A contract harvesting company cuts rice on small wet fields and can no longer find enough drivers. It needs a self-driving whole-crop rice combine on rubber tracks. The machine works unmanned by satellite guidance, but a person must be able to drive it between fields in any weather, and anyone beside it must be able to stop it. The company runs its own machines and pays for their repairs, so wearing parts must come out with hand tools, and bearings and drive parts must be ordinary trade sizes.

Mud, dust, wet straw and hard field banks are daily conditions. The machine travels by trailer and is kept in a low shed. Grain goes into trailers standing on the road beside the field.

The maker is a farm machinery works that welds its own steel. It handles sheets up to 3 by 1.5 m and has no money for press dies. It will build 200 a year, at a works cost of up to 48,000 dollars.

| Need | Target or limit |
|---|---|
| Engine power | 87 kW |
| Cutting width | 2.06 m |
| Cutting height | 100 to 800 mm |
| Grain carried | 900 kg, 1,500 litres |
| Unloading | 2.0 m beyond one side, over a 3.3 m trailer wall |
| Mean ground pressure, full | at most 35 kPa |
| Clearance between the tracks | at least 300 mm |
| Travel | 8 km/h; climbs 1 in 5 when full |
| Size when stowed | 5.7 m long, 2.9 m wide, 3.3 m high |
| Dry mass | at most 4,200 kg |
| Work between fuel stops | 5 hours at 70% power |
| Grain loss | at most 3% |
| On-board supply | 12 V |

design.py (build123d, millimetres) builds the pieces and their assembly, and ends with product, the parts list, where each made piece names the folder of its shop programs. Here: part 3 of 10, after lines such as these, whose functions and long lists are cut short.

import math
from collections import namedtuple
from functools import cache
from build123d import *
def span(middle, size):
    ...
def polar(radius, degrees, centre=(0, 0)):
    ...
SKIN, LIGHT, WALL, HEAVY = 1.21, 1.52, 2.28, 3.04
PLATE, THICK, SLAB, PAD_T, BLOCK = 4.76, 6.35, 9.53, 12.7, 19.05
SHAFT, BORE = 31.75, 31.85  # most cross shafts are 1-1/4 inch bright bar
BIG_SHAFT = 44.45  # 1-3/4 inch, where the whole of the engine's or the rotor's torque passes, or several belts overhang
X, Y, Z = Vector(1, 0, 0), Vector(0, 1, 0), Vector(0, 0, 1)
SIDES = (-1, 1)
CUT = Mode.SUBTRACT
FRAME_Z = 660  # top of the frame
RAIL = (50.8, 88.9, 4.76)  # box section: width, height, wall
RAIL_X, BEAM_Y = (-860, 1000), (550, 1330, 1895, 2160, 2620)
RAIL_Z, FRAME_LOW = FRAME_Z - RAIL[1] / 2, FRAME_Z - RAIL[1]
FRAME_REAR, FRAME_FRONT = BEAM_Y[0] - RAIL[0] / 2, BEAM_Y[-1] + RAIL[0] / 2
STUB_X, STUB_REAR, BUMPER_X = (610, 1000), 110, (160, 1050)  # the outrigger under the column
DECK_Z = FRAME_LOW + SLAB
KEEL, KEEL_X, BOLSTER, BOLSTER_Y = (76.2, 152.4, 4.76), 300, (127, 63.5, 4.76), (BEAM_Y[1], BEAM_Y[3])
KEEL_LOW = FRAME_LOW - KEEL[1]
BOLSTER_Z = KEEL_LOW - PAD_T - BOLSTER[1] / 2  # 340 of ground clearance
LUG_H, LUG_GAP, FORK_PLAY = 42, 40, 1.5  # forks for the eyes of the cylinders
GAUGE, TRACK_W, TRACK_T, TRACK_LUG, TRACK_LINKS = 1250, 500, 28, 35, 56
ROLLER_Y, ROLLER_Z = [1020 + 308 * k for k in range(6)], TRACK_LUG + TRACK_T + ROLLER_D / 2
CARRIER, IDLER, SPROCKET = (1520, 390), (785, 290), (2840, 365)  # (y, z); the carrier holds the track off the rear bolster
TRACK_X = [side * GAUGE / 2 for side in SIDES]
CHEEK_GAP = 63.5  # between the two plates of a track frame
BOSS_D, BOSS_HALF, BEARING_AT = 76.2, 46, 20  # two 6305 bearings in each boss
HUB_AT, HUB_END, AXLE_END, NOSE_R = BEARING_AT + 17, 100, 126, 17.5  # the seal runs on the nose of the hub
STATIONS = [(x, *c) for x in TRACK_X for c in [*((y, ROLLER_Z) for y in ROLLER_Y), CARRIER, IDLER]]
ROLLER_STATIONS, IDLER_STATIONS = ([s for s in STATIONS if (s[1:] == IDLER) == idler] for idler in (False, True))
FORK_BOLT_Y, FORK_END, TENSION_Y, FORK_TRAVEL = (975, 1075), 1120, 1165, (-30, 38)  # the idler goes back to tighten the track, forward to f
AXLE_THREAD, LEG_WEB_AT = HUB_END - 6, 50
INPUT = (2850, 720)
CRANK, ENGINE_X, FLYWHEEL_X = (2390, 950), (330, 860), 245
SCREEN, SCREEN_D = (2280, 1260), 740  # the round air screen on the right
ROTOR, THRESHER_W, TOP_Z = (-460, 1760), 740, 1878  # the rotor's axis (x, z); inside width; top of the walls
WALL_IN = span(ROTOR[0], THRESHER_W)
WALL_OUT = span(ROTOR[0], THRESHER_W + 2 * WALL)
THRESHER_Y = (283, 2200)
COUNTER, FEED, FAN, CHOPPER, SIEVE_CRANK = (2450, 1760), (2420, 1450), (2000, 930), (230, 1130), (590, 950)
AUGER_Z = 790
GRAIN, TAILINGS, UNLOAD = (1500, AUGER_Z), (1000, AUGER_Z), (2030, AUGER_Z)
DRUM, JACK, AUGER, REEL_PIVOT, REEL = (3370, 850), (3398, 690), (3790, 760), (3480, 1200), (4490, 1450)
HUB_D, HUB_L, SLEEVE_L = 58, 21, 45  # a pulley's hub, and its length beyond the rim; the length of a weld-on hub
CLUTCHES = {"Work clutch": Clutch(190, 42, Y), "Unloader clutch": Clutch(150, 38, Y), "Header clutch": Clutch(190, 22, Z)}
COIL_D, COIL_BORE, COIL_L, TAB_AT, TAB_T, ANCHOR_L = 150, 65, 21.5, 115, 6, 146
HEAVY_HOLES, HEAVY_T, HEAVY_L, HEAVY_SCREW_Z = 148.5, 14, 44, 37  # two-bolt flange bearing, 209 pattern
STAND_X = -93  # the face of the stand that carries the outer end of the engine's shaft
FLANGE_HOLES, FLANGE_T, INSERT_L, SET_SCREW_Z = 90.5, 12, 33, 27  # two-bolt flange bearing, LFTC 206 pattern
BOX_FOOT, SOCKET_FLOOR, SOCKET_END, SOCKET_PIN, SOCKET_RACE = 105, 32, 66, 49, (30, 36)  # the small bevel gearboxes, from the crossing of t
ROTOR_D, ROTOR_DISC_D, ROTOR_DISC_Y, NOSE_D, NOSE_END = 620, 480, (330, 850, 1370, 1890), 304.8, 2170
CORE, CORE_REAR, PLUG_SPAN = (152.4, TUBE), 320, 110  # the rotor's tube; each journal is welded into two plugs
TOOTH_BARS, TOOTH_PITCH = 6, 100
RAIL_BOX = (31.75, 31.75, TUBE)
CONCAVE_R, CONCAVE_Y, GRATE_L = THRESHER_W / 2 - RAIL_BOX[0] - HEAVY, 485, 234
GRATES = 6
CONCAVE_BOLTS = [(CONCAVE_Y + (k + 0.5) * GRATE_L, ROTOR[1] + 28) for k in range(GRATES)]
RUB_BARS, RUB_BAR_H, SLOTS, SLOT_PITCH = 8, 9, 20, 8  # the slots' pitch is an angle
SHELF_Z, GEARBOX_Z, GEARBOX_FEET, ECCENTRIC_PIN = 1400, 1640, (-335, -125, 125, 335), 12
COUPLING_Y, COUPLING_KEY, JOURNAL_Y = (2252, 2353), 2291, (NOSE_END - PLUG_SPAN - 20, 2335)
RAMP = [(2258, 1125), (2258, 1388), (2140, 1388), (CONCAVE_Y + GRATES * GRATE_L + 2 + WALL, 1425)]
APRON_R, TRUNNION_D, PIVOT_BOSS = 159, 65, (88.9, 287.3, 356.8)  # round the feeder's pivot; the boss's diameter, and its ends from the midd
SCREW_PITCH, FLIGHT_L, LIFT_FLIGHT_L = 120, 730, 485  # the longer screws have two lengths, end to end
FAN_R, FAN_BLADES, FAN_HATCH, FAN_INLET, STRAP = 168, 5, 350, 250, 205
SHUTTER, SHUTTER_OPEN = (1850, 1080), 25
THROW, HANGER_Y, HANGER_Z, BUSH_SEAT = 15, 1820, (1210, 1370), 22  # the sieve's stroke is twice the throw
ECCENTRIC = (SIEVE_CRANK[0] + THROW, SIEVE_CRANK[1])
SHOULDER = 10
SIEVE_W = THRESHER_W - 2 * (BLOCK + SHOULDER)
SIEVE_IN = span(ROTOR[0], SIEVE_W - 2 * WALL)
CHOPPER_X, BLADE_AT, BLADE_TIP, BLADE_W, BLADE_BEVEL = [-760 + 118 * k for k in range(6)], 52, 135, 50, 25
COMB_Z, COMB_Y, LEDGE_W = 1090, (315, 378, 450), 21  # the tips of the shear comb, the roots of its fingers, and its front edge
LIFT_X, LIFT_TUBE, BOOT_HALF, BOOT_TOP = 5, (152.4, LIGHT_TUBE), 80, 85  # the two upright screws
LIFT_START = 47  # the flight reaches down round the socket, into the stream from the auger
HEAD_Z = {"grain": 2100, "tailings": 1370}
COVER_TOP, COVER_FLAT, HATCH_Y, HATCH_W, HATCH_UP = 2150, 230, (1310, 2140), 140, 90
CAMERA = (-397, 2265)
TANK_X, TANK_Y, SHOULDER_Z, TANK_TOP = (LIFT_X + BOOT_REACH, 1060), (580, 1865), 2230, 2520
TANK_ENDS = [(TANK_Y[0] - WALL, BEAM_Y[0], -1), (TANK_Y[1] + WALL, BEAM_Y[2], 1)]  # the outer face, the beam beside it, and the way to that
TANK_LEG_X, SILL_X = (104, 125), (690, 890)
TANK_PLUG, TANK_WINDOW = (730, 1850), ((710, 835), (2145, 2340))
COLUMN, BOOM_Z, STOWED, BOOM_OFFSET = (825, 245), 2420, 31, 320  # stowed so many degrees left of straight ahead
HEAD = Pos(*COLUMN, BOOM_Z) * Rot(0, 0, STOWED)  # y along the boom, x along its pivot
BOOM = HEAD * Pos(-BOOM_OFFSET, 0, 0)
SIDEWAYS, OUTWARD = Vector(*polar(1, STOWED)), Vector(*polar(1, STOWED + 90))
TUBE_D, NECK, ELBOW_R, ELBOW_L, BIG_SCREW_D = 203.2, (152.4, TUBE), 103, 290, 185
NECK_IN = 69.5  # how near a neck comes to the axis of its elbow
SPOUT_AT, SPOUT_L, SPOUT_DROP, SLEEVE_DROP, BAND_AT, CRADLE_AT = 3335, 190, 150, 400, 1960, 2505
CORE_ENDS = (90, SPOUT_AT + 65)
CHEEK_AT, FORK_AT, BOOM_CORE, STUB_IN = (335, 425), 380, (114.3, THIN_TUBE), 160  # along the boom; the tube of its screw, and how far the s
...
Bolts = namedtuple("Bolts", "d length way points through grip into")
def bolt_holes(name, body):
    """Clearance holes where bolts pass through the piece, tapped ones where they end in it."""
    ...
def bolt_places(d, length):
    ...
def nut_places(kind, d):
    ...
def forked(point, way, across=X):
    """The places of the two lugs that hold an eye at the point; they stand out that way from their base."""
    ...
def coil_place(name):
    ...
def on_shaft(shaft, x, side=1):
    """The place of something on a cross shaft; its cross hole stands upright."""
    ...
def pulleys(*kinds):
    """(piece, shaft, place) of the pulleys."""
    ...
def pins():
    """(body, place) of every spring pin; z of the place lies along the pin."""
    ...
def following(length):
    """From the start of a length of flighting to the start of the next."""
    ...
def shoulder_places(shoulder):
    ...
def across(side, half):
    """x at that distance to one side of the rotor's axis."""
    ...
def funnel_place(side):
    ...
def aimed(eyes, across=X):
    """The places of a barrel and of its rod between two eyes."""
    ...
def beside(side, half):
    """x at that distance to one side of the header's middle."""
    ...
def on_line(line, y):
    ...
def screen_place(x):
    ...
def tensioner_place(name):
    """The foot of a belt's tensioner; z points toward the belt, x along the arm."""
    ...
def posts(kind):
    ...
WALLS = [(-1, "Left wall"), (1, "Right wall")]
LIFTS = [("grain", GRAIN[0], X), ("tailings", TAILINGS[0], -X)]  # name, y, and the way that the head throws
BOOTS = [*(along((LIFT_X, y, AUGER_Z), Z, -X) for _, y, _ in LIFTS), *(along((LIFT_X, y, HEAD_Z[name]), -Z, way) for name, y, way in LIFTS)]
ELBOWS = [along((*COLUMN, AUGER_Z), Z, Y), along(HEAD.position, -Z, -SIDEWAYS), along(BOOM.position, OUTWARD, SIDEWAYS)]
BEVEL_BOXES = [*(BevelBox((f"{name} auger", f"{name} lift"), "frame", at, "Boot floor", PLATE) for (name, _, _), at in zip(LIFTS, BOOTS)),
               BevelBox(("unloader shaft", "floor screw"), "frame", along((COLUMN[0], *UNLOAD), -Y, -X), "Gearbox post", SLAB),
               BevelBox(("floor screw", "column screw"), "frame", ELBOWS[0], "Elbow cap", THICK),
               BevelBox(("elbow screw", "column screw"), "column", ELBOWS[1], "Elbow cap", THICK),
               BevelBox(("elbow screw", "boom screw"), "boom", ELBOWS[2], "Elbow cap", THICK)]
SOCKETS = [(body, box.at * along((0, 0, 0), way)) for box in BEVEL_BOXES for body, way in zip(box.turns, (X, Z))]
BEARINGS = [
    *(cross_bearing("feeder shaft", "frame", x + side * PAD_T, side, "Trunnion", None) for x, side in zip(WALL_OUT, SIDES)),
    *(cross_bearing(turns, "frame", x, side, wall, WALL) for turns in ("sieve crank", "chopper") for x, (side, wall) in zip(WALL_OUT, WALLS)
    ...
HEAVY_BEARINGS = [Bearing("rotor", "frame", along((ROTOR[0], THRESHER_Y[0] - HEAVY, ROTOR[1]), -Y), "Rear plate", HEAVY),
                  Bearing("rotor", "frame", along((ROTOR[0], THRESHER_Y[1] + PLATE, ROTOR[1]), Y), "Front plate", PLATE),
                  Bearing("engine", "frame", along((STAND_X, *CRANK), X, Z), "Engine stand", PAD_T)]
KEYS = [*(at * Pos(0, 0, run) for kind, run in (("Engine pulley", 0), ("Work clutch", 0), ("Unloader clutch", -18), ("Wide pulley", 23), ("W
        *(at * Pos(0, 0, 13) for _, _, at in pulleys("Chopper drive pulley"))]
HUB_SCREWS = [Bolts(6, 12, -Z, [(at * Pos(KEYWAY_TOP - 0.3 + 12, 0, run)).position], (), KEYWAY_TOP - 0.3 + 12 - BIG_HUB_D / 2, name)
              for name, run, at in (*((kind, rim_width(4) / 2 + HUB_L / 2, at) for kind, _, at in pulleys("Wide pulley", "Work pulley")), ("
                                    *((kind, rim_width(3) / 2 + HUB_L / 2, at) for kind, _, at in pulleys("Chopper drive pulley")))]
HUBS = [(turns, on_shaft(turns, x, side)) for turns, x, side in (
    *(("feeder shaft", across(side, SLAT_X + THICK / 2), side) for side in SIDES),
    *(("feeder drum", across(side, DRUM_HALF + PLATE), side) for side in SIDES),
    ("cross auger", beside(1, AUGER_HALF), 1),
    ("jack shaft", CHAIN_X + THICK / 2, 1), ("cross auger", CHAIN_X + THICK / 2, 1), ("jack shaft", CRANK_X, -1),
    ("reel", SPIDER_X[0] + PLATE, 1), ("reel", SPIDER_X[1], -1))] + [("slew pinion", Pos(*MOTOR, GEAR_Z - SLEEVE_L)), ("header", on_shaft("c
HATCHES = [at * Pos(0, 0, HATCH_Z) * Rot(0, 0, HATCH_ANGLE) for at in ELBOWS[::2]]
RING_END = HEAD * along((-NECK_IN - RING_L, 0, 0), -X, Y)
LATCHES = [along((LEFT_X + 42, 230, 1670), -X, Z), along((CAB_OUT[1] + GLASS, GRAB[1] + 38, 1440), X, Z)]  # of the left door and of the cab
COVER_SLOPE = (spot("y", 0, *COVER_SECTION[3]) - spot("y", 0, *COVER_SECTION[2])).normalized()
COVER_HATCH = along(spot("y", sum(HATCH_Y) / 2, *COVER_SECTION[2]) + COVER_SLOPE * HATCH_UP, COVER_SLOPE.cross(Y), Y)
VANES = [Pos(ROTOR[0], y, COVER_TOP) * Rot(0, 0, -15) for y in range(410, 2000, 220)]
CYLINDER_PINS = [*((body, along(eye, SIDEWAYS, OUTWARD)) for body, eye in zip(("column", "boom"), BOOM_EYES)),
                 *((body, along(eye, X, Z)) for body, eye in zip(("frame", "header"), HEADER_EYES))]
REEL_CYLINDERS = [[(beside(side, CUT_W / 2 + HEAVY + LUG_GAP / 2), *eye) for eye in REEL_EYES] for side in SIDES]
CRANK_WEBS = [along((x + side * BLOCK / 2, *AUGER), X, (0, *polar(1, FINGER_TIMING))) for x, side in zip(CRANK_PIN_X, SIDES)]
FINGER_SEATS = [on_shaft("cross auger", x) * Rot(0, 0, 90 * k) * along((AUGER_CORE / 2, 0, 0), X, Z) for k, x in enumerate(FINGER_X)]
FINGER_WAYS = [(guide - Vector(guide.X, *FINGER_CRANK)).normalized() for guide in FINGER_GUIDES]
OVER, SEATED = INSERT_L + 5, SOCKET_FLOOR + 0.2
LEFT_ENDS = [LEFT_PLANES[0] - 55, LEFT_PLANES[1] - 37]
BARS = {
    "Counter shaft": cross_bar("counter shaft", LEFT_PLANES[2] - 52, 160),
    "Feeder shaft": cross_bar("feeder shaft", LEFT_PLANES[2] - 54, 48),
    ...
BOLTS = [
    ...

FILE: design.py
    *[Bolts(8, 16, Z, [(*c, LAMP_POST[2])], ("Lamp bracket",), PLATE, name) for c, name in ((MIRROR, "Mirror"), (WORK_LAMP, "Work lamp"))],
    Bolts(8, 50, -X, [(LAMP_POST[0] + RAIL_BOX[0] / 2, LAMP_POST[1], SIGNAL_Z)], ("Lamp post",), RAIL_BOX[0], "Turn signal"),
    Bolts(12, 20, Z, [(*c, SHELF_Z - LIGHT) for c in FUEL_FEET], ("Straw hood", "Rear plate"), LIGHT + HEAVY, "Tapped pad"),
    Bolts(8, 25, Y, [(GAUGE_X, OIL_Y[0] - 12, z) for z in GAUGE_Z], ("Sight gauge", "Oil tank rear"), 12 + FUEL_T, "weld nut"),
    Bolts(20, 20, -Y, [(OIL_PLUG[0], OIL_Y[1], OIL_PLUG[1])], ("Oil tank front",), FUEL_T, "weld nut"),
    Bolts(8, 16, -Z, [(1035, y, TANK_TOP + WALL + SKIN) for y in (1000, 1400, 1800)], ("Right eaves", "Tank right wall"), SKIN + WALL, "weld nut"),
    Bolts(8, 16, -X.cross(Vector(0, *HEM[1]) - Vector(0, *HEM[0])).normalized(), [Vector(RIGHT_X - 22, y, on_line(HEM, y)) + X.cross(Vector(0, *HEM[1]) - Vector(0, *HEM[0])).normalized() * SKIN for y in (420, 1080, 1750)],
          ("Right cover", "Right skirt"), SKIN + LIGHT, "weld nut"),
    Bolts(10, 20, -Z, [(RAIL_X[1], y, FRAME_Z + LIGHT) for y in (600, 1200, 1780)], ("Right skirt",), LIGHT, "Side rail"),
    Bolts(8, 20, -X, [(RIGHT_X, *c) for c in DOOR_STAYS], ("Engine door",), LIGHT, "Short stand-off"),
    Bolts(12, 30, -Z, [(x - FOOT_BOLT, y, FRAME_Z + SLAB) for x in CAB_POST_X for y in (BEAM_Y[2], BEAM_Y[4])], ("Leg foot",), SLAB, "Cross beam"),
    Bolts(8, 20, -Z, [(*c, ROOF_Z) for c in ROOF_STAYS[:2]], ("Cab roof",), COVER_T, "Roof stay"),
    Bolts(8, 50, -Z, [(*c, ROOF_Z + RAIL_BOX[0]) for c in ROOF_STAYS[2:]], ("Antenna bar", "Cab roof"), RAIL_BOX[0] + COVER_T, "Roof stay"),
    Bolts(8, 20, -X, [(CAB_OUT[1] + 8, PILLAR_Y[2] + 13, z + side * 22) for z in HINGE_Z for side in SIDES], ("Door hinge",), 8, "Long pillar"),
    Bolts(8, 20, Y, [(CAB_X[0], CAB_REAR - LIGHT - 6, z) for z in (2300, 2480)], ("Air cleaner", "Cab back"), 6 + LIGHT, "Short pillar"),
    *[Bolts(8, 20, -Z, [(x + side * half, y, z + WALL + 6) for side in SIDES], (name, "Cab floor"), 6 + WALL, "weld nut") for name, (x, y), z, half in (("Steering column", STEERING, FLOOR_Z, 75), ("Lever console", (CONSOLE[0], CONSOLE[1] + 190), FLOOR_Z, 40))],
    Bolts(8, 20, -Z, [(SEAT[0] + side * 150, SEAT[1] + end * 170, SEAT_Z + WALL + 6) for side in SIDES for end in SIDES], ("Seat", "Cab floor"), 6 + WALL, "weld nut"),
    Bolts(8, 16, Z, [(TERMINAL[0], TERMINAL[1] + side * 50, EAVES_Z - 6) for side in SIDES], ("Terminal",), 6, "Roof rail"),
    Bolts(8, 16, -Z, [(x, PILLAR_Y[2], ANTENNAS[0][2] + 6) for x in span(ANTENNAS[0][0], 176)], ("Antenna",), 6, "Antenna bar"),
    *[Bolts(8, 25, -Z, [(x, y + side * half, FRAME_Z + PLATE + 8) for side in SIDES], (name, "Tray"), 8 + PLATE, "nut") for name, (x, y), half in (("Battery", BATTERY, 180), ("Fuse box", FUSE_BOX, 95), ("Valve block", VALVES, 120))],
    Bolts(8, 16, -Z, [(FILTER[0] + side * 62, FILTER[1], DECK_Z + 8) for side in SIDES], ("Fuel filter",), 8, "Rear deck"),
    Bolts(8, 20, -Z, [(CONTROLLER[0], CONTROLLER[1] + side * 105, SEAT_Z + WALL + THICK + SKIN) for side in SIDES], ("Controller cover", "Controller base", "Cab floor"), SKIN + THICK + WALL, "weld nut"),
    Bolts(3, 16, -Z, [(CONTROLLER[0] + x, CONTROLLER[1] + y, BOARD_Z + BOARD_T) for x, y in BOARD_HOLES], ("Controller board", "Board spacer"), BOARD_T + BOARD_LIFT, "Controller base"),
    Bolts(8, 20, -Z, [(COMPUTER[0], COMPUTER[1] + side * 105, SEAT_Z + WALL + 6) for side in SIDES], ("Guidance computer", "Cab floor"), 6 + WALL, "weld nut"),
    Bolts(8, 16, -Y, [(CAMERA[0], THRESHER_Y[0] - HEAVY, CAMERA[1])], ("Camera bracket",), PLATE, "Rear camera"),
    Bolts(8, 16, -Y, [(REAR_LAMP[0], GUARD_Y + LIGHT, REAR_LAMP[1])], ("Slew guard",), LIGHT, "Rear lamp"),
    Bolts(8, 20, -Y, [(LEVEL_SWITCH[0] + side * 40, TANK_Y[1] + WALL + 6, LEVEL_SWITCH[1]) for side in SIDES], ("Level switch", "Tank front"), 6 + WALL, "weld nut"),
    *[Bolts(10, arm.bolt, (at * Pos(-Z)).position - at.position, [(at * Pos(0, 0, arm.length)).position], (arm.name,), arm.length, row.post)
      for name, row in TENSIONERS.items() for arm in [ARMS[GROOVES[name]]] for at in [tensioner_place(name)]],
    Bolts(8, 16, -Z, [(at * Pos(x, 21, LIGHT)).position for at in VANES for x in (-195, 0, 195)], ("Rotor cover", "Cover vane"), LIGHT + HEAVY, "weld nut"),
    Bolts(8, 16, Y.cross(COVER_SLOPE), [(COVER_HATCH * Pos(260 * (k - 1.5), side * (HATCH_W / 2 - 14), 2 * LIGHT)).position for side in SIDES for k in range(4)], ("Cover hatch", "Rotor cover"), 2 * LIGHT, "weld nut"),
    Bolts(8, 20, -Z, [(x, ANTENNAS[1][1], ROOF_Z + 6) for x in span(ANTENNAS[1][0], 176)], ("Antenna", "Cab roof"), 6 + COVER_T, "nut"),
    Bolts(8, 16, -X, [(RIGHT_X, SCREEN[0], z) for z in span(SCREEN[1], 2 * SCREEN_BOLT)], ("Engine door", "Screen motor"), LIGHT + PLATE, "weld nut"),
    Bolts(8, 16, -Z, [(PANEL_BOLT_X, y + side * 25, TOP_Z + 4) for y in LID_HINGE_Y for side in SIDES], ("Lid hinge", "Left wall"), 4 + WALL, "weld nut"),
    Bolts(8, 16, -X, [(BELT_GUARD_X + LIGHT, *c) for c in BELT_GUARD_STUDS], ("Belt guard",), LIGHT, "Long stand-off"),
    Bolts(8, 16, -X, [(CHAIN_GUARD_X + SKIN, *c) for c in CHAIN_GUARD_STUDS], ("Chain guard",), SKIN, "Short stand-off"),
    Bolts(8, 16, X, [(PULLEY_HOOD_X[1] - LIGHT, *c) for c in ((2370, 1972), (2545, 1972), (2712, 1700))], ("Pulley hood", "Cab left wall"), 2 * LIGHT, "weld nut"),
    Bolts(8, 50, -Y, [(x, y + SHAFT / 2 + TINE_D, z) for y, z in BAR_AT for x in TINE_X], ("Tine", "Tine bar"), TINE_D + SHAFT, "nut"),
    *[Bolts(8, 16, at.position - (at * Pos(Z)).position, [(at * Pos(side * 29, 0, THICK)).position for side in SIDES], ("Finger guide",), THICK, "Cross auger drum") for at in FINGER_SEATS],
    Bolts(8, 16, X, [(beside(-1, AUGER_HALF + PLATE), *polar(122, 45 + 90 * k, AUGER)) for k in range(4)], ("Cross auger disc",), PLATE, "Drum ring"),
    Bolts(10, 20, X, [(HEADER_OUT[0], y, AUGER[1]) for y in span(AUGER[0], FLANGE_HOLES)], ("Header end",), HEAVY, "Crank holder"),
    *[Bolts(8, 16, at.position - (at * Pos(X)).position, [(at * Pos(X * (ELBOW_R + HEAVY + LIGHT + 0.02))).position], ("Elbow hatch", "Hatch shell"), LIGHT + HEAVY + 0.65, "weld nut")
      for hatch in HATCHES for at in (hatch * Rot(0, 0, a) for a in (-60, 60))],
    Bolts(10, 20, Y, [(STRAP_X, THRESHER_Y[0] - HEAVY - PLATE, FUEL_Z[1] - 35)], ("Fuel tank strap", "Rear plate"), PLATE + HEAVY, "weld nut"),
    Bolts(20, 20, Y, [(TANK_PLUG[0], TANK_Y[0] - WALL, TANK_PLUG[1])], ("Tank rear",), WALL, "weld nut"),
    *[Bolts(10, 40, X * -side, [(x + side * (PAD_T + FLANGE_T), FEED[0], z) for z in span(FEED[1], FLANGE_HOLES)], ("Flange bearing", "Trunnion", wall), FLANGE_T + PAD_T + WALL, "Wall doubler") for x, (side, wall) in zip(WALL_OUT, WALLS)],
    Bolts(8, 16, -Y, [(across(k, 240), RAMP[0][0] + 6, RAMP[1][1] - 35) for k in (-1, 0, 1)], ("Inlet seal", "Inlet ramp"), 6 + WALL, "weld nut"),
    *[Bolts(8, 16, X * -side, [(across(side, THRESHER_W / 2 + WALL + PLATE + LIGHT), *SHUTTER)], ("Fan shutter", "Fan strap", wall), LIGHT + PLATE + WALL, "weld nut") for side, wall in WALLS],
    *[Bolts(8, 16, (at * Pos(-Y)).position - at.position, [(at * Pos(TAB_AT, TAB_T / 2, COIL_L / 2)).position], ("Clutch coil",), TAB_T, "Coil anchor")
      for name in CLUTCHES for at in [coil_place(name)]],
    Bolts(12, 45, X, [(STAND_X - PAD_T, CRANK[0], z) for z in span(CRANK[1], HEAVY_HOLES)], ("Engine stand", "Heavy bearing"), PAD_T + HEAVY_T, "nut"),
    *[Bolts(12, 30, Y * -side, [(x, b.at.position.Y + side * HEAVY_T, ROTOR[1]) for x in span(ROTOR[0], HEAVY_HOLES)], ("Heavy bearing", b.carrier), HEAVY_T + b.t, "weld nut") for side, b in zip(SIDES, HEAVY_BEARINGS)],
]

PLACES = {
    "Side rail": [along((x, FRAME_REAR, RAIL_Z), Y, -X) for x in RAIL_X],
    "Cross beam": [along((RAIL_X[0] + RAIL[0] / 2, y, RAIL_Z), X) for y in BEAM_Y],
    "Outrigger": [along((x, STUB_REAR, RAIL_Z - RAIL[1]), Y) for x in STUB_X],
    "Bumper": [along((BUMPER_X[0], STUB_REAR - RAIL[0] / 2, RAIL_Z - RAIL[1]), X)],
    "Bolster": [along((TRACK_X[0] - 45, y, BOLSTER_Z), X) for y in BOLSTER_Y],
    "Keel": [along((side * KEEL_X, FRAME_REAR, FRAME_LOW - KEEL[1] / 2), Y) for side in SIDES],
    "Frame pad": [Pos(side * KEEL_X, y, KEEL_LOW - PAD_T) for y in BOLSTER_Y for side in SIDES] + [Pos(*COLUMN_POST, MOTOR_DECK_Z - PAD_T)],
    "Track frame cheek": [Pos(x + side * (CHEEK_GAP + THICK) / 2, 0, 0) for x in TRACK_X for side in SIDES],
    "Track frame top": [Pos(x, 0, 0) for x in TRACK_X],
    "Leg web": [Pos(x, y + LEG_WEB_AT, 0) for x in TRACK_X for y in BOLSTER_Y],
    "Roller boss": [along(s, X) for s in STATIONS],
    "Tension lug": [Pos(x, TENSION_Y, IDLER[1]) for x in TRACK_X],
    "Idler fork": [Pos(x + side * (CHEEK_GAP - THICK) / 2, 0, 0) for x in TRACK_X for side in SIDES],
    "Fork web": [Pos(x, FORK_END, IDLER[1]) for x in TRACK_X],
    "Fork spacer": [along((x - CHEEK_GAP / 2 + THICK, y, IDLER[1]), X) for x in TRACK_X for y in FORK_BOLT_Y],
    "Bearing outer": [along(Vector(s) + X * side * BEARING_AT, X * side) for s in STATIONS for side in SIDES],
    "Bearing inner": [along(Vector(s) + X * side * BEARING_AT, X * side) for s in STATIONS for side in SIDES],
    "Mud seal": [along(Vector(s) + X * side * HUB_AT, X * side) for s in STATIONS for side in SIDES],
    "Roller axle": [along(s, X) for s in STATIONS],
    "Track roller": [along(Vector(s) + X * side * HUB_AT, X * side) for s in ROLLER_STATIONS for side in SIDES],
    "Idler wheel": [along(Vector(s) + X * side * HUB_AT, X * side) for s in IDLER_STATIONS for side in SIDES],
    "Axle nut": [along(Vector(s) + X * side * HUB_END, X * side) for s in STATIONS for side in SIDES],
    "Drive sprocket": [along((x, *SPROCKET), X) for x in TRACK_X],
    "Track": [Pos(x, 0, 0) for x in TRACK_X],
    "Drive axle": [along((x, *SPROCKET), X * side) for x, side in zip(TRACK_X, SIDES)],
    "Transmission input": [along((90.1, *INPUT), X, Z)],
    "Flywheel": [along((FLYWHEEL_X + 59.9, *CRANK), -X, Z)],
    "Coil anchor": [Pos(STAND_X, *CRANK), along((WALL_OUT[0] - ANCHOR_L, FEED[0] - TAB_T - PAD_T, FEED[1]), -Y, X)],
    "Unloader clutch": [at for _, _, at in pulleys("Unloader clutch")],
    "Work clutch": [at for _, _, at in pulleys("Work clutch")],
    "Clutch coil": [coil_place(name) for name in CLUTCHES],
    "Header clutch": [at for _, _, at in pulleys("Header clutch")],
    "Small pulley": [at for _, _, at in pulleys("Small pulley")],
    "Triple pulley": [at for _, _, at in pulleys("Triple pulley")],
    "Medium pulley": [at for _, _, at in pulleys("Medium pulley")],
    "Chopper drive pulley": [at for _, _, at in pulleys("Chopper drive pulley")],
    "Large pulley": [at for _, _, at in pulleys("Large pulley")],
    "Engine pulley": [at for _, _, at in pulleys("Engine pulley")],
    "Wide pulley": [at for _, _, at in pulleys("Wide pulley")],
    "Work pulley": [at for _, _, at in pulleys("Work pulley")],
    "Unloader pulley": [at for _, _, at in pulleys("Unloader pulley")],
    "Weld-on hub": [at for _, at in HUBS] + [on_shaft("cross auger", SHAFT_DISC_X + PLATE)],
    "Spring pin": [at for _, at in pins()],
    "Key": KEYS,
    "Flange bearing": [b.at for b in BEARINGS],
    "Bearing insert": [b.at for b in BEARINGS],
    "Heavy bearing": [b.at for b in HEAVY_BEARINGS],
    "Heavy insert": [b.at for b in HEAVY_BEARINGS],
    "Set screw": [b.at * along((0, d / 2 + 8, z), Y) for bearings, d, z in ((BEARINGS, SHAFT, SET_SCREW_Z), (HEAVY_BEARINGS, BIG_SHAFT, HEAVY_SCREW_Z)) for b in bearings] + [along(row.points[0] - Z * 4, Z) for row in HUB_SCREWS],
    "Bevel box": [b.at for b in BEVEL_BOXES],
    "Bevel socket": [at for _, at in SOCKETS],
    "Wall doubler": [Pos(x, 0, 0) for x in (WALL_IN[0], WALL_IN[1] - PAD_T)],
    "Trunnion": [on_shaft("feeder shaft", x, -side) for x, side in zip(WALL_OUT, SIDES)],
    "Sieve baffle": [Pos(across(side, THRESHER_W / 2), CONCAVE_Y + GRATES * GRATE_L / 2, 1470) * Rot(0, 0, 90 + 90 * side) for side in SIDES],
    "Funnel plate": [funnel_place(side) for side in SIDES],
    "Inlet liner": [Pos(across(side, THRESHER_W / 2), 0, (GEARBOX_Z - 5 + RAMP[1][1]) / 2) * Rot(0, 90 + 90 * side, 0) for side in SIDES],
    "Auger trough": [Pos(ROTOR[0], *c) for c in (GRAIN, TAILINGS)],
    "Auger hood": [Pos(WALL_IN[1], *c) for c in (GRAIN, TAILINGS)],
    "Tapped pad": [along((across(side, half), HANGER_Y, z), X * -side) for half, z in ((THRESHER_W / 2, HANGER_Z[1]), (SIEVE_W / 2 - WALL, HANGER_Z[0])) for side in SIDES]
    + [along((beside(side, CUT_W / 2), *REEL_EYES[0]), X * -side) for side in SIDES] + [Pos(*c, SHELF_Z + HEAVY) for c in FUEL_FEET],
    "Fan strap": [along((across(side, THRESHER_W / 2 + WALL), *FAN), X * side) for side in SIDES],
    "Fan shutter": [along((across(side, THRESHER_W / 2 + WALL + PLATE + LIGHT / 2), *SHUTTER), X) * Rot(0, 0, SHUTTER_OPEN) for side in SIDES],
    "Fan spider": [on_shaft("fan", across(side, 220), side) for side in SIDES],
    "Fan blade": [on_shaft("fan", ROTOR[0]) * Rot(0, 0, 360 * k / FAN_BLADES) for k in range(FAN_BLADES)],
    "Long cross shaft": [on_shaft(name, LEFT_ENDS[1]) for name in ("grain auger", "tailings auger", "fan")],
    "Auger flighting": [on_shaft(name, WALL_IN[0] + 28) for name in ("grain auger", "tailings auger")] + [Pos(LIFT_X, GRAIN[0], AUGER_Z + LIFT_START) * following(LIFT_FLIGHT_L)]
    + [along((COLUMN[0], COLUMN[1] + 85, AUGER_Z), Y) * following(k * FLIGHT_L) for k in (0, 1)],
    "Boot side": [at * Pos(0, 0, (BOOT_TOP - BOX_FOOT) / 2) * Rot(turn, 0, 0) for at in BOOTS for turn in (0, 180)],
    "Boot floor": BOOTS,
    "Boot ring": BOOTS[2:],
    "Boot lid": BOOTS,
    "Grain lift tube": [Pos(LIFT_X, GRAIN[0], AUGER_Z + BOOT_TOP - 3)],
    "Tailings lift tube": [Pos(LIFT_X, TAILINGS[0], AUGER_Z + BOOT_TOP - 3)],
    "Grain lift shaft": [BARS["Grain lift shaft"][0]],
    "Tailings lift shaft": [BARS["Tailings lift shaft"][0]],
    "Lift flighting": [Pos(LIFT_X, y, AUGER_Z + LIFT_START) for _, y, _ in LIFTS],
    "Thrower": [Pos(LIFT_X, y, HEAD_Z[name]) * Rot(0, 0, a) for name, y, _ in LIFTS for a in (0, 180)],
    "Sieve side": [Pos(x, 0, 0) for x in (SIEVE_IN[0] - WALL, SIEVE_IN[1])],
    "Eccentric ring": [along((across(side, SIEVE_W / 2 + 5), *ECCENTRIC), X * -side) for side in SIDES],
    "Eccentric bearing outer": [along((across(side, SIEVE_W / 2), *ECCENTRIC), X * -side) for side in SIDES],
    "Eccentric bearing inner": [along((across(side, SIEVE_W / 2), *ECCENTRIC), X * -side) for side in SIDES],
    "Eccentric": [along((across(side, SIEVE_W / 2 - SLEEVE_L), *ECCENTRIC), X * side, -Y) for side in SIDES],
    "Sieve hanger": [Pos(across(side, SIEVE_W / 2 + SHOULDER / 2), HANGER_Y, 0) for side in SIDES],
    "Bronze bush": [along((across(side, SIEVE_W / 2 + SHOULDER / 2) - SLAB / 2, HANGER_Y, z), X) for side in SIDES for z in HANGER_Z]
    + [Pos(*ROCKER, ROCKER_Z + k * SLAB) for k in (0, 1)],
    "Concave grate": [Pos(ROTOR[0], CONCAVE_Y + k * GRATE_L, ROTOR[1]) for k in range(GRATES)],
    "Rub bar": [along((ROTOR[0], CONCAVE_Y, ROTOR[1]), Y, -Z) * Rot(0, 0, SLOT_PITCH * (2 * k - RUB_BARS + 1)) for k in range(RUB_BARS)],
    "Concave rail": [Pos(across(side, (THRESHER_W - RAIL_BOX[0]) / 2), CONCAVE_Y, CONCAVE_BOLTS[0][1]) for side in SIDES],
    "Rotor shaft": [along((ROTOR[0], CORE_REAR, ROTOR[1]), Y)],
    "Core plug": [along((ROTOR[0], y - side * run, ROTOR[1]), Y * -side) for side, y in zip(SIDES, (CORE_REAR, NOSE_END)) for run in (0, PLUG_SPAN)],
    "Rotor journal": [along((ROTOR[0], y, ROTOR[1]), Y, Z) for y in (THRESHER_Y[0] - HEAVY - HEAVY_L - 5, JOURNAL_Y[0])],
    "Rotor disc": [along((ROTOR[0], y, ROTOR[1]), Y) for y in ROTOR_DISC_Y],
    "Tooth bar": [along((ROTOR[0], ROTOR_DISC_Y[-(k % 2)] + (-10, 10)[k % 2], ROTOR[1]), Y * (-1) ** k, Vector(X).rotate(Axis.Y, 360 * k / TOOTH_BARS)) for k in range(TOOTH_BARS)],
    "Rotor nose": [along((ROTOR[0], ROTOR_DISC_Y[-1] + PLATE, ROTOR[1]), Y)],
    "Nose disc": [along((ROTOR[0], NOSE_END, ROTOR[1]), Y)],
    "Nose flight": [along((ROTOR[0], 1925, ROTOR[1]), Y) * Rot(0, 0, a) for a in (0, 180)],
    "Counter shaft": [BARS["Counter shaft"][0]],
    "Rotor coupling": [along((ROTOR[0], COUNTER[0], ROTOR[1]), -Y, Z)],
    "Short cross shaft": [on_shaft(name, LEFT_ENDS[0]) for name in ("chopper", "sieve crank")],
    "Chopper disc": [along((x, *CHOPPER), X) * Rot(0, 0, 90 * k) for k, x in enumerate(CHOPPER_X)],
    "Chopper blade": [along((x + PAD_T, *CHOPPER), X) * Rot(0, 0, 90 * k + a) for k, x in enumerate(CHOPPER_X) for a in (0, 180)],
    "Comb ledge": [Pos(across(side, (THRESHER_W - LEDGE_W) / 2), sum(COMB_Y[1:]) / 2, COMB_Z) * Rot(0, 0, 90 + 90 * side) for side in SIDES],
    "Cover end": [Pos(ROTOR[0], y, 0) for y in (THRESHER_Y[0] - HEAVY, THRESHER_Y[1])],
    "Cover vane": VANES,
    "Cover hatch": [COVER_HATCH],
    "Leg foot": [Pos(x, y, FRAME_Z) * Rot(0, 0, 90 + 90 * side) for x, y, side in ( *((x, y, side) for x, (_, y, side) in zip(TANK_LEG_X, TANK_ENDS)), *((x, y, -1) for x in CAB_POST_X for y in (BEAM_Y[2], BEAM_Y[4])), *((x - side * FOOT_BOLT, y, side) for _, y, _ in TANK_ENDS for x, side in zip(SILL_X, SIDES)))],
    "Unloader shaft": [BARS["Unloader shaft"][0]],
    "Floor screw shaft": [BARS["Floor screw shaft"][0]],
    "Elbow shell": ELBOWS[1:2],
    "Hatch shell": ELBOWS[::2],
    "Elbow cap": ELBOWS,
    "Elbow hatch": HATCHES,
    "Tube flange": [*(Pos(*COLUMN, z) for z in (DECK_Z, AUGER_Z + ELBOW_L, AUGER_Z + ELBOW_L + THICK, SLEW_Z - THICK, BOOM_Z - ELBOW_L - THICK)), *(BOOM * along((0, ELBOW_L + run, 0), Y) for run in (0, THICK))],
    "Column foot": [Pos(*COLUMN, DECK_Z + THICK)],
    "Floor neck": [along((COLUMN[0], COLUMN[1] + NECK_IN, AUGER_Z), Y)],
    "Lower column": [Pos(*COLUMN, AUGER_Z + ELBOW_L + 2 * THICK)],
    "Slew housing": [Pos(*COLUMN, SLEW_Z)],
    "Slew bush": [Pos(*COLUMN, SLEW_Z)],
    "Column post": [Pos(*COLUMN_POST, DECK_Z)],
    "Keeper spacer": [Pos(*c, MOTOR_DECK_Z + PAD_T) for c in SPACERS] + [RING_END * Pos(y, side * z, 0) for side in SIDES for y, z in KEEPER_BOLTS]
    + [along((CAM_X[1] + k * SPACER_L, y, REEL[1]), X) for y in span(REEL[0], FLANGE_HOLES) for k in (0, 1)],
    "Slew motor": [Pos(*MOTOR, KEEPER_Z + SLAB) * Rot(0, 0, MOTOR_ANGLE)],
    "Slew motor shaft": [Pos(*MOTOR, GEAR_Z - SLEEVE_L)],
    "Slew pinion": [Pos(*MOTOR, GEAR_Z) * Rot(0, 0, MOTOR_ANGLE + 180 / PINION_TEETH)],
    "Slew gear": [Pos(*COLUMN, GEAR_Z) * Rot(0, 0, MOTOR_ANGLE)],
    "Upper column": [Pos(*COLUMN, SLEW_Z + 5)],
    "Cylinder collar": [HEAD * Pos(0, 0, COLLAR_Z - BOOM_Z)],
    "Hose arm": [HEAD * along((0, -ELBOW_R - HEAVY, 0), -Y)],
    "Pivot ring": [HEAD * along((-NECK_IN, 0, 0), -X, Z)],
    "Pivot flange": [RING_END],
    "Collar keeper": [RING_END * Rot(0, 0, a) for a in (0, 180)],
    "Pivot sleeve": [BOOM * along((NECK_IN, 0, 0), X)],
    "Column screw shaft": [BARS["Column screw shaft"][0]],
    "Column flighting": [Pos(*COLUMN, AUGER_Z + 90)],
    "Stub shaft": [BARS["Stub shaft"][0], BOOM * along((0, SEATED, 0), Y), BOOM * along((0, SPOUT_AT + SPOUT_L / 2 + OVER, 0), -Y), on_shaft("cross auger", CRANK_PIN_X[1] + 0.5)],
    "Elbow flighting": [BOOM * along((78, 0, 0), X)],
    "Boom screw shaft": [BOOM * along((0, CORE_ENDS[0], 0), Y)],
    "Boom core plug": [BOOM * along((0, u - side * run, 0), Y * -side) for side, u in zip(SIDES, CORE_ENDS) for run in (0, STUB_IN - 15)],
    "Boom flighting": [BOOM * along((0, 90, 0), Y)],
    "Boom tube": [BOOM * along((0, ELBOW_L + 2 * THICK, 0), Y)],
    "Boom band": [BOOM * along((0, BAND_AT + run, 0), Y) for run in (-45, 45)],
    "Boom cheek": [BOOM * Pos(0, u, 0) for u in CHEEK_AT],
    "Boom sleeve": [BOOM],
    "Fork plate": [HEAD * Pos(-60, FORK_AT, BOOM_EYES[1].Z + LUG_H - BOOM_Z)],
    "Spout hood": [BOOM * Pos(0, SPOUT_AT, 0)],
    "Spout back": [BOOM * Pos(0, SPOUT_AT - SPOUT_L / 2, 0)],
    "Spout end": [BOOM * Pos(0, SPOUT_AT + SPOUT_L / 2, 0)],
    "Spout sleeve": [BOOM * Pos(0, SPOUT_AT, 0)],
    "Sleeve band": [BOOM * Pos(0, SPOUT_AT, 0)],
    "Elbow stub": [BOOM * along((0, -BOX_FOOT - THICK, 0), -Y)],
    "Cradle post": [Pos(CRADLE_X, THRESHER_Y[1] + HEAVY + CAB_HALF, 1930)],
    "Cradle": [BOOM * Pos(0, CRADLE_AT, 0)],
    "Cradle gusset": [BOOM * Pos(0, CRADLE_AT, 0)],

    "Cylinder lug": [*forked(BOOM_EYES[0], Z, SIDEWAYS), *forked(BOOM_EYES[1], -Z, SIDEWAYS), *forked(HEADER_EYES[0], Y), *forked(HEADER_EYES[1], -Y)],
    "Cylinder pin": [at for _, at in CYLINDER_PINS],
    "Boom cylinder": aimed(BOOM_EYES, SIDEWAYS)[:1],
    "Boom cylinder rod": aimed(BOOM_EYES, SIDEWAYS)[1:],
    "Feeder side": [Pos(across(side, (FEEDER_W + HEAVY) / 2), 0, 0) for side in SIDES],
    "Feeder doubler": [on_shaft("feeder shaft", across(side, FEEDER_W / 2), -side) for side in SIDES],
    "Pivot boss": [on_shaft("feeder shaft", across(side, PIVOT_BOSS[1]), side) for side in SIDES],
    "Feeder lid": [along((ROTOR[0], *FEED), (0, *polar(1, FEEDER_SLOPE + 90)))],
    "Feeder shaft": [BARS["Feeder shaft"][0]],
    "Small sprocket": [*(on_shaft("feeder shaft", across(side, SLAT_X + THICK / 2), side) for side in SIDES), on_shaft("jack shaft", CHAIN_X + THICK / 2)],
    "Sprocket tube": [on_shaft("feeder shaft", across(-1, SLAT_X - THICK / 2))],
    "Large sprocket": [on_shaft("cross auger", CHAIN_X + THICK / 2)],
    "Drum shaft": [BARS["Drum shaft"][0]],
    "Feeder drum": [on_shaft("feeder drum", across(-1, DRUM_HALF))],
    "Drum disc": [on_shaft("feeder drum", across(side, DRUM_HALF), side) for side in SIDES],
    "Header beam": [along((HEADER_IN[0], BACK_Y - HEADER_BEAM[0] / 2, z), X) for z in HEADER_BEAM_Z],
    "Header cheek": [Pos(across(side, FEEDER_W / 2 + HEAVY + SLAB / 2), 0, 0) for side in SIDES],
    "Knife beam": [along((HEADER_IN[0], KNIFE[0] - 82, KNIFE[1] - WALL - SKIRT_RAIL[1] / 2), X)],
    "Header end": [Pos(x, 0, 0) for x in (HEADER_OUT[0], HEADER_IN[1])],
    "Knife guard": [Pos(x, *KNIFE) for x in GUARD_X],
    "Knife clip": [Pos(x, *KNIFE) for x in CLIP_X],
    "Knife section": [Pos(x, KNIFE[0], KNIFE[1] + THICK) for x in SECTION_X],
    "Knife rivet": [Pos(*c, KNIFE[1] + THICK + SECTION_T) for c in RIVETS],
    "Knife roller": [Pos(*KNIFE_PIN) * Pos(0, 0, 0.2)],
    "Knife rocker": [Pos(*ROCKER, ROCKER_Z)],
    "Knife crank": [along((CRANK_X, *JACK), X) * Rot(0, 0, CRANK_ANGLE)],
    "Pitman": [along(PITMAN_ENDS[0], PITMAN_ENDS[1] - PITMAN_ENDS[0], X)],
    "Pitman ball": [along(PITMAN_ENDS[0], X), along(PITMAN_ENDS[1], Z)],
    "Jack shaft": [BARS["Jack shaft"][0]],
    "Cross auger shaft": [BARS["Cross auger shaft"][0]],
    "Cross auger drum": [on_shaft("cross auger", beside(-1, AUGER_HALF))],
    "Cross auger disc": [on_shaft("cross auger", x) for x in (beside(1, AUGER_HALF - PLATE), SHAFT_DISC_X, BUSH_DISC_X, beside(-1, AUGER_HALF + PLATE))],
    "Drum ring": [on_shaft("cross auger", beside(-1, AUGER_HALF))],
    "Crank axle": [BARS["Crank axle"][0]],
    "Finger crank": [BARS["Finger crank"][0]],
    "Crank web": CRANK_WEBS,
    "Crank holder": [on_shaft("cross auger", HEADER_IN[0])],
    "Finger hub": [along((x, *FINGER_CRANK), X, way) for x, way in zip(FINGER_X, FINGER_WAYS)],
    "Left flight": [on_shaft("cross auger", beside(-1, AUGER_HALF - 5))],
    "Right flight": [on_shaft("cross auger", beside(1, AUGER_HALF - 5), -1)],
    "Auger finger": [along((x, *FINGER_CRANK), way) for x, way in zip(FINGER_X, FINGER_WAYS)],
    "Finger guide": FINGER_SEATS,
    "Divider seat": [Pos(x, FRONT_Y + run, 0) for run in (0, PLATE) for x in DIVIDER_X],
    "Divider": [Pos(x, 0, 0) for x in DIVIDER_X],
    "Divider flank": [Pos(x, 0, 0) for x in DIVIDER_X],
    "Reel arm": [Pos(x, 0, 0) for x in (ARM_IN[0] - PAD_T, ARM_IN[1])],
    "Arm tube": [along((ARM_IN[0], 3680, 1268), X)],
    "Reel cylinder": [aimed(eyes)[0] for eyes in REEL_CYLINDERS],
    "Reel cylinder rod": [aimed(eyes)[1] for eyes in REEL_CYLINDERS],
    "Reel shaft": [on_shaft(name, ARM_IN[0] - PAD_T - OVER) for name in ("reel", "reel countershaft")],
    "Reel spider": [along((x, *REEL), X) * Rot(0, 0, REEL_PHASE) for x in SPIDER_X],
    "Feathering spider": [along((TINE_CRANK_X + BLOCK + 0.3, REEL[0], REEL[1] - FEATHER), X) * Rot(0, 0, REEL_PHASE)],
    "Tine bar": [along((BAR_X[0], *c), X, Z) for c in BAR_AT],
    "Tine": [Pos(x, y + (SHAFT + TINE_D) / 2, z) for y, z in BAR_AT for x in TINE_X],
    "Bar bush": [along((x, *c), X * -side) for x, side in ((SPIDER_X[0] - 10, -1), (SPIDER_X[1] + PLATE + 10, 1)) for c in BAR_AT] + [on_shaft("cross auger", BUSH_DISC_X - 10)],
    "Tine crank": [along((TINE_CRANK_X, *c), X, -Z) for c in BAR_AT],
    "Long stand-off": [along((x, *c), X) for x, studs in ((HEADER_OUT[1], LOWER_STUDS), (across(1, FEEDER_W / 2 + HEAVY), BELT_GUARD_STUDS)) for c in studs],
    "Arm stand-off": [along((ARM_IN[1] + PAD_T, *c), X) for c in UPPER_STUDS],
    "Header cylinder": aimed(HEADER_EYES)[:1],
    "Header cylinder rod": aimed(HEADER_EYES)[1:],
    "Skirt rail": [along((SKIRT_RAIL_X, PANEL_Y[0] + 10, SILL - LIGHT - SKIRT_RAIL[1] / 2), Y)],
    "Skirt bracket": [Pos(0, y, 0) for y in BRACKET_Y],
    "Door handle": LATCHES,
    "Latch body": LATCHES,
    "Latch cam": LATCHES,
    "Lid hinge": [Pos(LID_AXIS[0], y, LID_AXIS[1]) for y in LID_HINGE_Y],
    "Lid leaf": [Pos(LID_AXIS[0], y, LID_AXIS[1]) for y in LID_HINGE_Y],
    "Nose stay": [Pos(*c, GEARBOX_Z + THICK) for c in NOSE_STAYS],
    "Lamp post": [Pos(*LAMP_POST[:2], SILL - LIGHT)],
    "Mirror": [Pos(*MIRROR, LAMP_POST[2] + PLATE)],
    "Work lamp": [Pos(*WORK_LAMP, LAMP_POST[2] + PLATE)],
    "Turn signal": [along((LAMP_POST[0] - RAIL_BOX[0] / 2, LAMP_POST[1], SIGNAL_Z), -X)],
    "Filler neck": [Pos(*FILLER, FUEL_Z[1])],
    "Filler cap": [Pos(*FILLER, FUEL_Z[1] + 125)],
    "Round screen": [along((RIGHT_X, *SCREEN), X)],
    "Screen motor": [along((RIGHT_X - LIGHT - PLATE, *SCREEN), X)],
    "Suction arm": [along((RIGHT_X, *SCREEN), X, (0, *polar(1, SUCTION_ANGLE)))],
    "Short stand-off": [along((RIGHT_X - LIGHT - CHAIN_GUARD_X + HEADER_OUT[1], *c), X) for c in DOOR_STAYS] + [along((HEADER_OUT[1], *c), X) for c in CHAIN_GUARD_STUDS],
    "Leg": [*(Pos(x, y, FRAME_Z + SLAB) for x in CAB_POST_X for y in (BEAM_Y[2], BEAM_Y[4])), *(Pos(x, face + side * CAB_HALF, FRAME_Z + SLAB) for x, (face, _, side) in zip(TANK_LEG_X, TANK_ENDS))],
    "Floor rail": [along((x, RISER_Y, FLOOR_Z - CAB_HALF), Y) for x in CAB_X],
    "Roof rail": [along((x, CAB_REAR, EAVES_Z + CAB_HALF), Y) for x in CAB_X],
    "Cab cross tube": [along((CAB_IN[0], y, z - CAB_HALF), X) for ys, z in ((BEAM_Y[2:3], SEAT_Z), (PILLAR_Y[1:], FLOOR_Z), ((PILLAR_Y[0], BROW_Y), EAVES_Z + CAB_TUBE[0])) for y in ys]
    + [along((x, BEAM_Y[4] - CAB_HALF, SEAT_Z - CAB_HALF), -Y) for x in CAB_X],
    "Short pillar": [Pos(x, PILLAR_Y[0], SEAT_Z) for x in CAB_X],
    "Long pillar": [Pos(x, y, FLOOR_Z) for y in PILLAR_Y[1:] for x in CAB_X],
    "Dash tube": [along((CAB_OUT[0], y, z - CAB_HALF), X) for y, z in ((CAB_FRONT + CAB_HALF, DASH_Z), (BEAM_Y[4], SEAT_Z))],
    "Screen pillar": [screen_place(x - side * RAIL_BOX[0] / 2) for x, side in zip(CAB_OUT, SIDES)],
    "Exhaust pipe": [Pos(*EXHAUST, SEAT_Z - 80)],
    "Step hanger": [Pos(0, y, 0) for y in STEP_Y],
    "Step": [Pos(0, 0, z) for z in STEP_Z],
    "Grab tube": [Pos(*GRAB, FLOOR_Z)],
    "Roof stay": [Pos(*c, EAVES_Z + CAB_TUBE[0]) for c in ROOF_STAYS],
    "Windscreen": [screen_place(sum(CAB_X) / 2)],
    "Door hinge": [Pos(*DOOR_AXIS, z) for z in HINGE_Z],
    "Door leaf": [Pos(*DOOR_AXIS, z) for z in HINGE_Z],
    "Air cleaner": [Pos(*CLEANER, 0)],
    "Seat": [Pos(*SEAT, SEAT_Z + WALL)],
    "Steering column": [Pos(*STEERING, FLOOR_Z + WALL)],
    "Lever console": [Pos(*CONSOLE, FLOOR_Z + WALL)],
    "Terminal": [Pos(*TERMINAL, EAVES_Z)],
    "Antenna bar": [along((ANTENNA_BAR_X[0], PILLAR_Y[2], ROOF_Z + RAIL_BOX[0] / 2), X)],
    "Antenna": [Pos(at) for at in ANTENNAS],
    "Battery": [Pos(*BATTERY, FRAME_Z + PLATE)],
    "Fuse box": [Pos(*FUSE_BOX, FRAME_Z + PLATE)],
    "Valve block": [Pos(*VALVES, FRAME_Z + PLATE)],
    "Fuel filter": [Pos(*FILTER, DECK_Z)],
    "Controller base": [Pos(*CONTROLLER, SEAT_Z + WALL)],
    "Board spacer": [Pos(CONTROLLER[0] + x, CONTROLLER[1] + y, BOARD_Z - BOARD_LIFT) for x, y in BOARD_HOLES],
    "Controller board": [Pos(*CONTROLLER, BOARD_Z)],
    "Controller cover": [Pos(*CONTROLLER, SEAT_Z + WALL + THICK)],
    "Grommet": [Pos(*LOOM_HOLE, SEAT_Z), along((BACK_HOLE[0], CAB_REAR, BACK_HOLE[1]), -Y)],
    "Guidance computer": [Pos(*COMPUTER, SEAT_Z + WALL)],
    "Rear camera": [along((CAMERA[0], THRESHER_Y[0] - HEAVY - PLATE, CAMERA[1]), -Y)],
    "Rear lamp": [along((REAR_LAMP[0], GUARD_Y, REAR_LAMP[1] + 70), -Y, -Z)],
    "Level switch": [along((LEVEL_SWITCH[0], TANK_Y[1] + WALL, LEVEL_SWITCH[1]), Y)],
    "Stop button": [along((STOP[0], PANEL_Y[0], STOP[1]), -Y)],
    "Button nut": [along((STOP[0], PANEL_Y[0] + SKIN, STOP[1]), Y), *(at * along((0, 0, -t), -Z) for at, t in zip(LATCHES, (SKIN, GLASS)))],
    "Tensioner": [tensioner_place(name) for name in RIBBED[1]],
    "Belt idler": [tensioner_place(name) * Pos(ARMS[1].reach, 0) for name in RIBBED[1]],
    "Wide tensioner": [tensioner_place(name) for name in RIBBED[4]],
    "Wide belt idler": [tensioner_place(name) * Pos(ARMS[4].reach, 0) for name in RIBBED[4]],
    "Short belt post": posts("Short belt post"),
    "Middle belt post": posts("Middle belt post"),
    "Long belt post": posts("Long belt post"),
    "Header belt post": posts("Header belt post"),
    "Bolt M3x16": bolt_places(3, 16),
    "Bolt M8x16": bolt_places(8, 16),
    "Bolt M8x20": bolt_places(8, 20),
    "Bolt M8x25": bolt_places(8, 25),
    "Bolt M8x50": bolt_places(8, 50),
    "Bolt M10x20": bolt_places(10, 20),
    "Bolt M10x30": bolt_places(10, 30),
    "Bolt M10x40": bolt_places(10, 40),
    "Bolt M10x65": bolt_places(10, 65),
    "Bolt M10x90": bolt_places(10, 90),
    "Bolt M10x110": bolt_places(10, 110),
    "Bolt M12x20": bolt_places(12, 20),
    "Bolt M12x30": bolt_places(12, 30),
    "Bolt M12x45": bolt_places(12, 45),
    "Bolt M16x60": bolt_places(16, 60),
    "Bolt M16x120": bolt_places(16, 120),
    "Bolt M20x20": bolt_places(20, 20),
    "Shoulder screw 16x10": shoulder_places(10),
    "Shoulder screw 16x20": shoulder_places(20),
    "Shoulder screw 16x40": shoulder_places(40),
    "Weld bush M8": nut_places("weld bush", 8),
    "Weld bush M10": nut_places("weld bush", 10),
    "Weld bush M12": nut_places("weld bush", 12),
    "Nut M8": nut_places("nut", 8),
    "Nut M10": nut_places("nut", 10),
    "Nut M12": nut_places("nut", 12),
    "Nut M16": nut_places("nut", 16) + [along((x, TENSION_Y + BLOCK, IDLER[1]), Y) for x in TRACK_X],
    "Weld nut M8": nut_places("weld nut", 8),
    "Weld nut M10": nut_places("weld nut", 10),
    "Weld nut M12": nut_places("weld nut", 12),
    "Weld nut M20": nut_places("weld nut", 20),
}


# ---- Pieces: chassis ----


@cache
def make_side_rail():
    with BuildPart() as piece:
        box_tube(RAIL, FRAME_FRONT - FRAME_REAR)
        bolt_holes("Side rail", piece.part)
    return piece.part


@cache
def make_cross_beam():
    with BuildPart() as piece:
        box_tube(RAIL, RAIL_X[1] - RAIL_X[0] - RAIL[0])
        bolt_holes("Cross beam", piece.part)
    return piece.part


@cache
def make_outrigger():
    with BuildPart() as piece:
        box_tube(RAIL, FRAME_REAR + RAIL[0] - STUB_REAR)
    return piece.part


@cache
def make_bumper():
    with BuildPart() as piece:
        box_tube(RAIL, BUMPER_X[1] - BUMPER_X[0])
    return piece.part


@cache
def make_rear_deck():
    with BuildPart() as piece:
        plate("z", (FRAME_LOW, DECK_Z), [(250, 70, 10), (1020, 70, 10), (1020, 480, 10), (540, 480, 10), (250, 260, 10)])
        bolt_holes("Rear deck", piece.part)
    return piece.part


@cache
def make_bolster():
    """Carries the frame on both track frames; it passes through the loops of the tracks."""
    with BuildPart() as piece:
        box_tube(BOLSTER, GAUGE + 90)
    return piece.part


@cache
def make_keel():
    """Runs between the tracks from end to end; every cross beam lies on both."""
    with BuildPart() as piece:
        box_tube(KEEL, FRAME_FRONT - FRAME_REAR)
    return piece.part


@cache
def make_frame_pad():
    """Between keel and bolster, and on the column's post."""
    with BuildPart() as piece:
        block(span(0, KEEL[0] + 24), span(0, BOLSTER[0] - 8), (0, PAD_T), 8)
        bolt_holes("Frame pad", piece.part)
    return piece.part


@cache
def make_track_frame_cheek():
    """One side of a track frame, with its two legs, the carrier's upright and the slots of the idler's fork."""
    with BuildPart() as piece:
        low, top, seat = ROLLER_Z - 56, ROLLER_Z + 60, BOLSTER_Z - BOLSTER[1] / 2
        rear, front = BOLSTER_Y
        plate("x", span(0, THICK), [(950, low, 20), (2615, low, 40), (2615, top, 40), (front + 200, top, 40), (front + 72, seat), (front - 72, seat), (front - 140, top, 30),
                                    (CARRIER[0] + 110, top, 30), (CARRIER[0] + 48, CARRIER[1] + 54, 30), (CARRIER[0] - 48, CARRIER[1] + 54, 30),
                                    (rear + 72, seat), (920, seat, 20), (920, top, 20)])
        holes("x", span(0, THICK), BOSS_D + 0.4, *{s[1:] for s in ROLLER_STATIONS})
        for y in FORK_BOLT_Y:
            link("x", span(0, THICK), [(y + run, IDLER[1], 8.75) for run in FORK_TRAVEL], CUT)
    return piece.part


@cache
def make_track_frame_top():
    with BuildPart() as piece:
        block(span(0, CHEEK_GAP), (980, 2570), (ROLLER_Z + 46, ROLLER_Z + 46 + PLATE))
    return piece.part
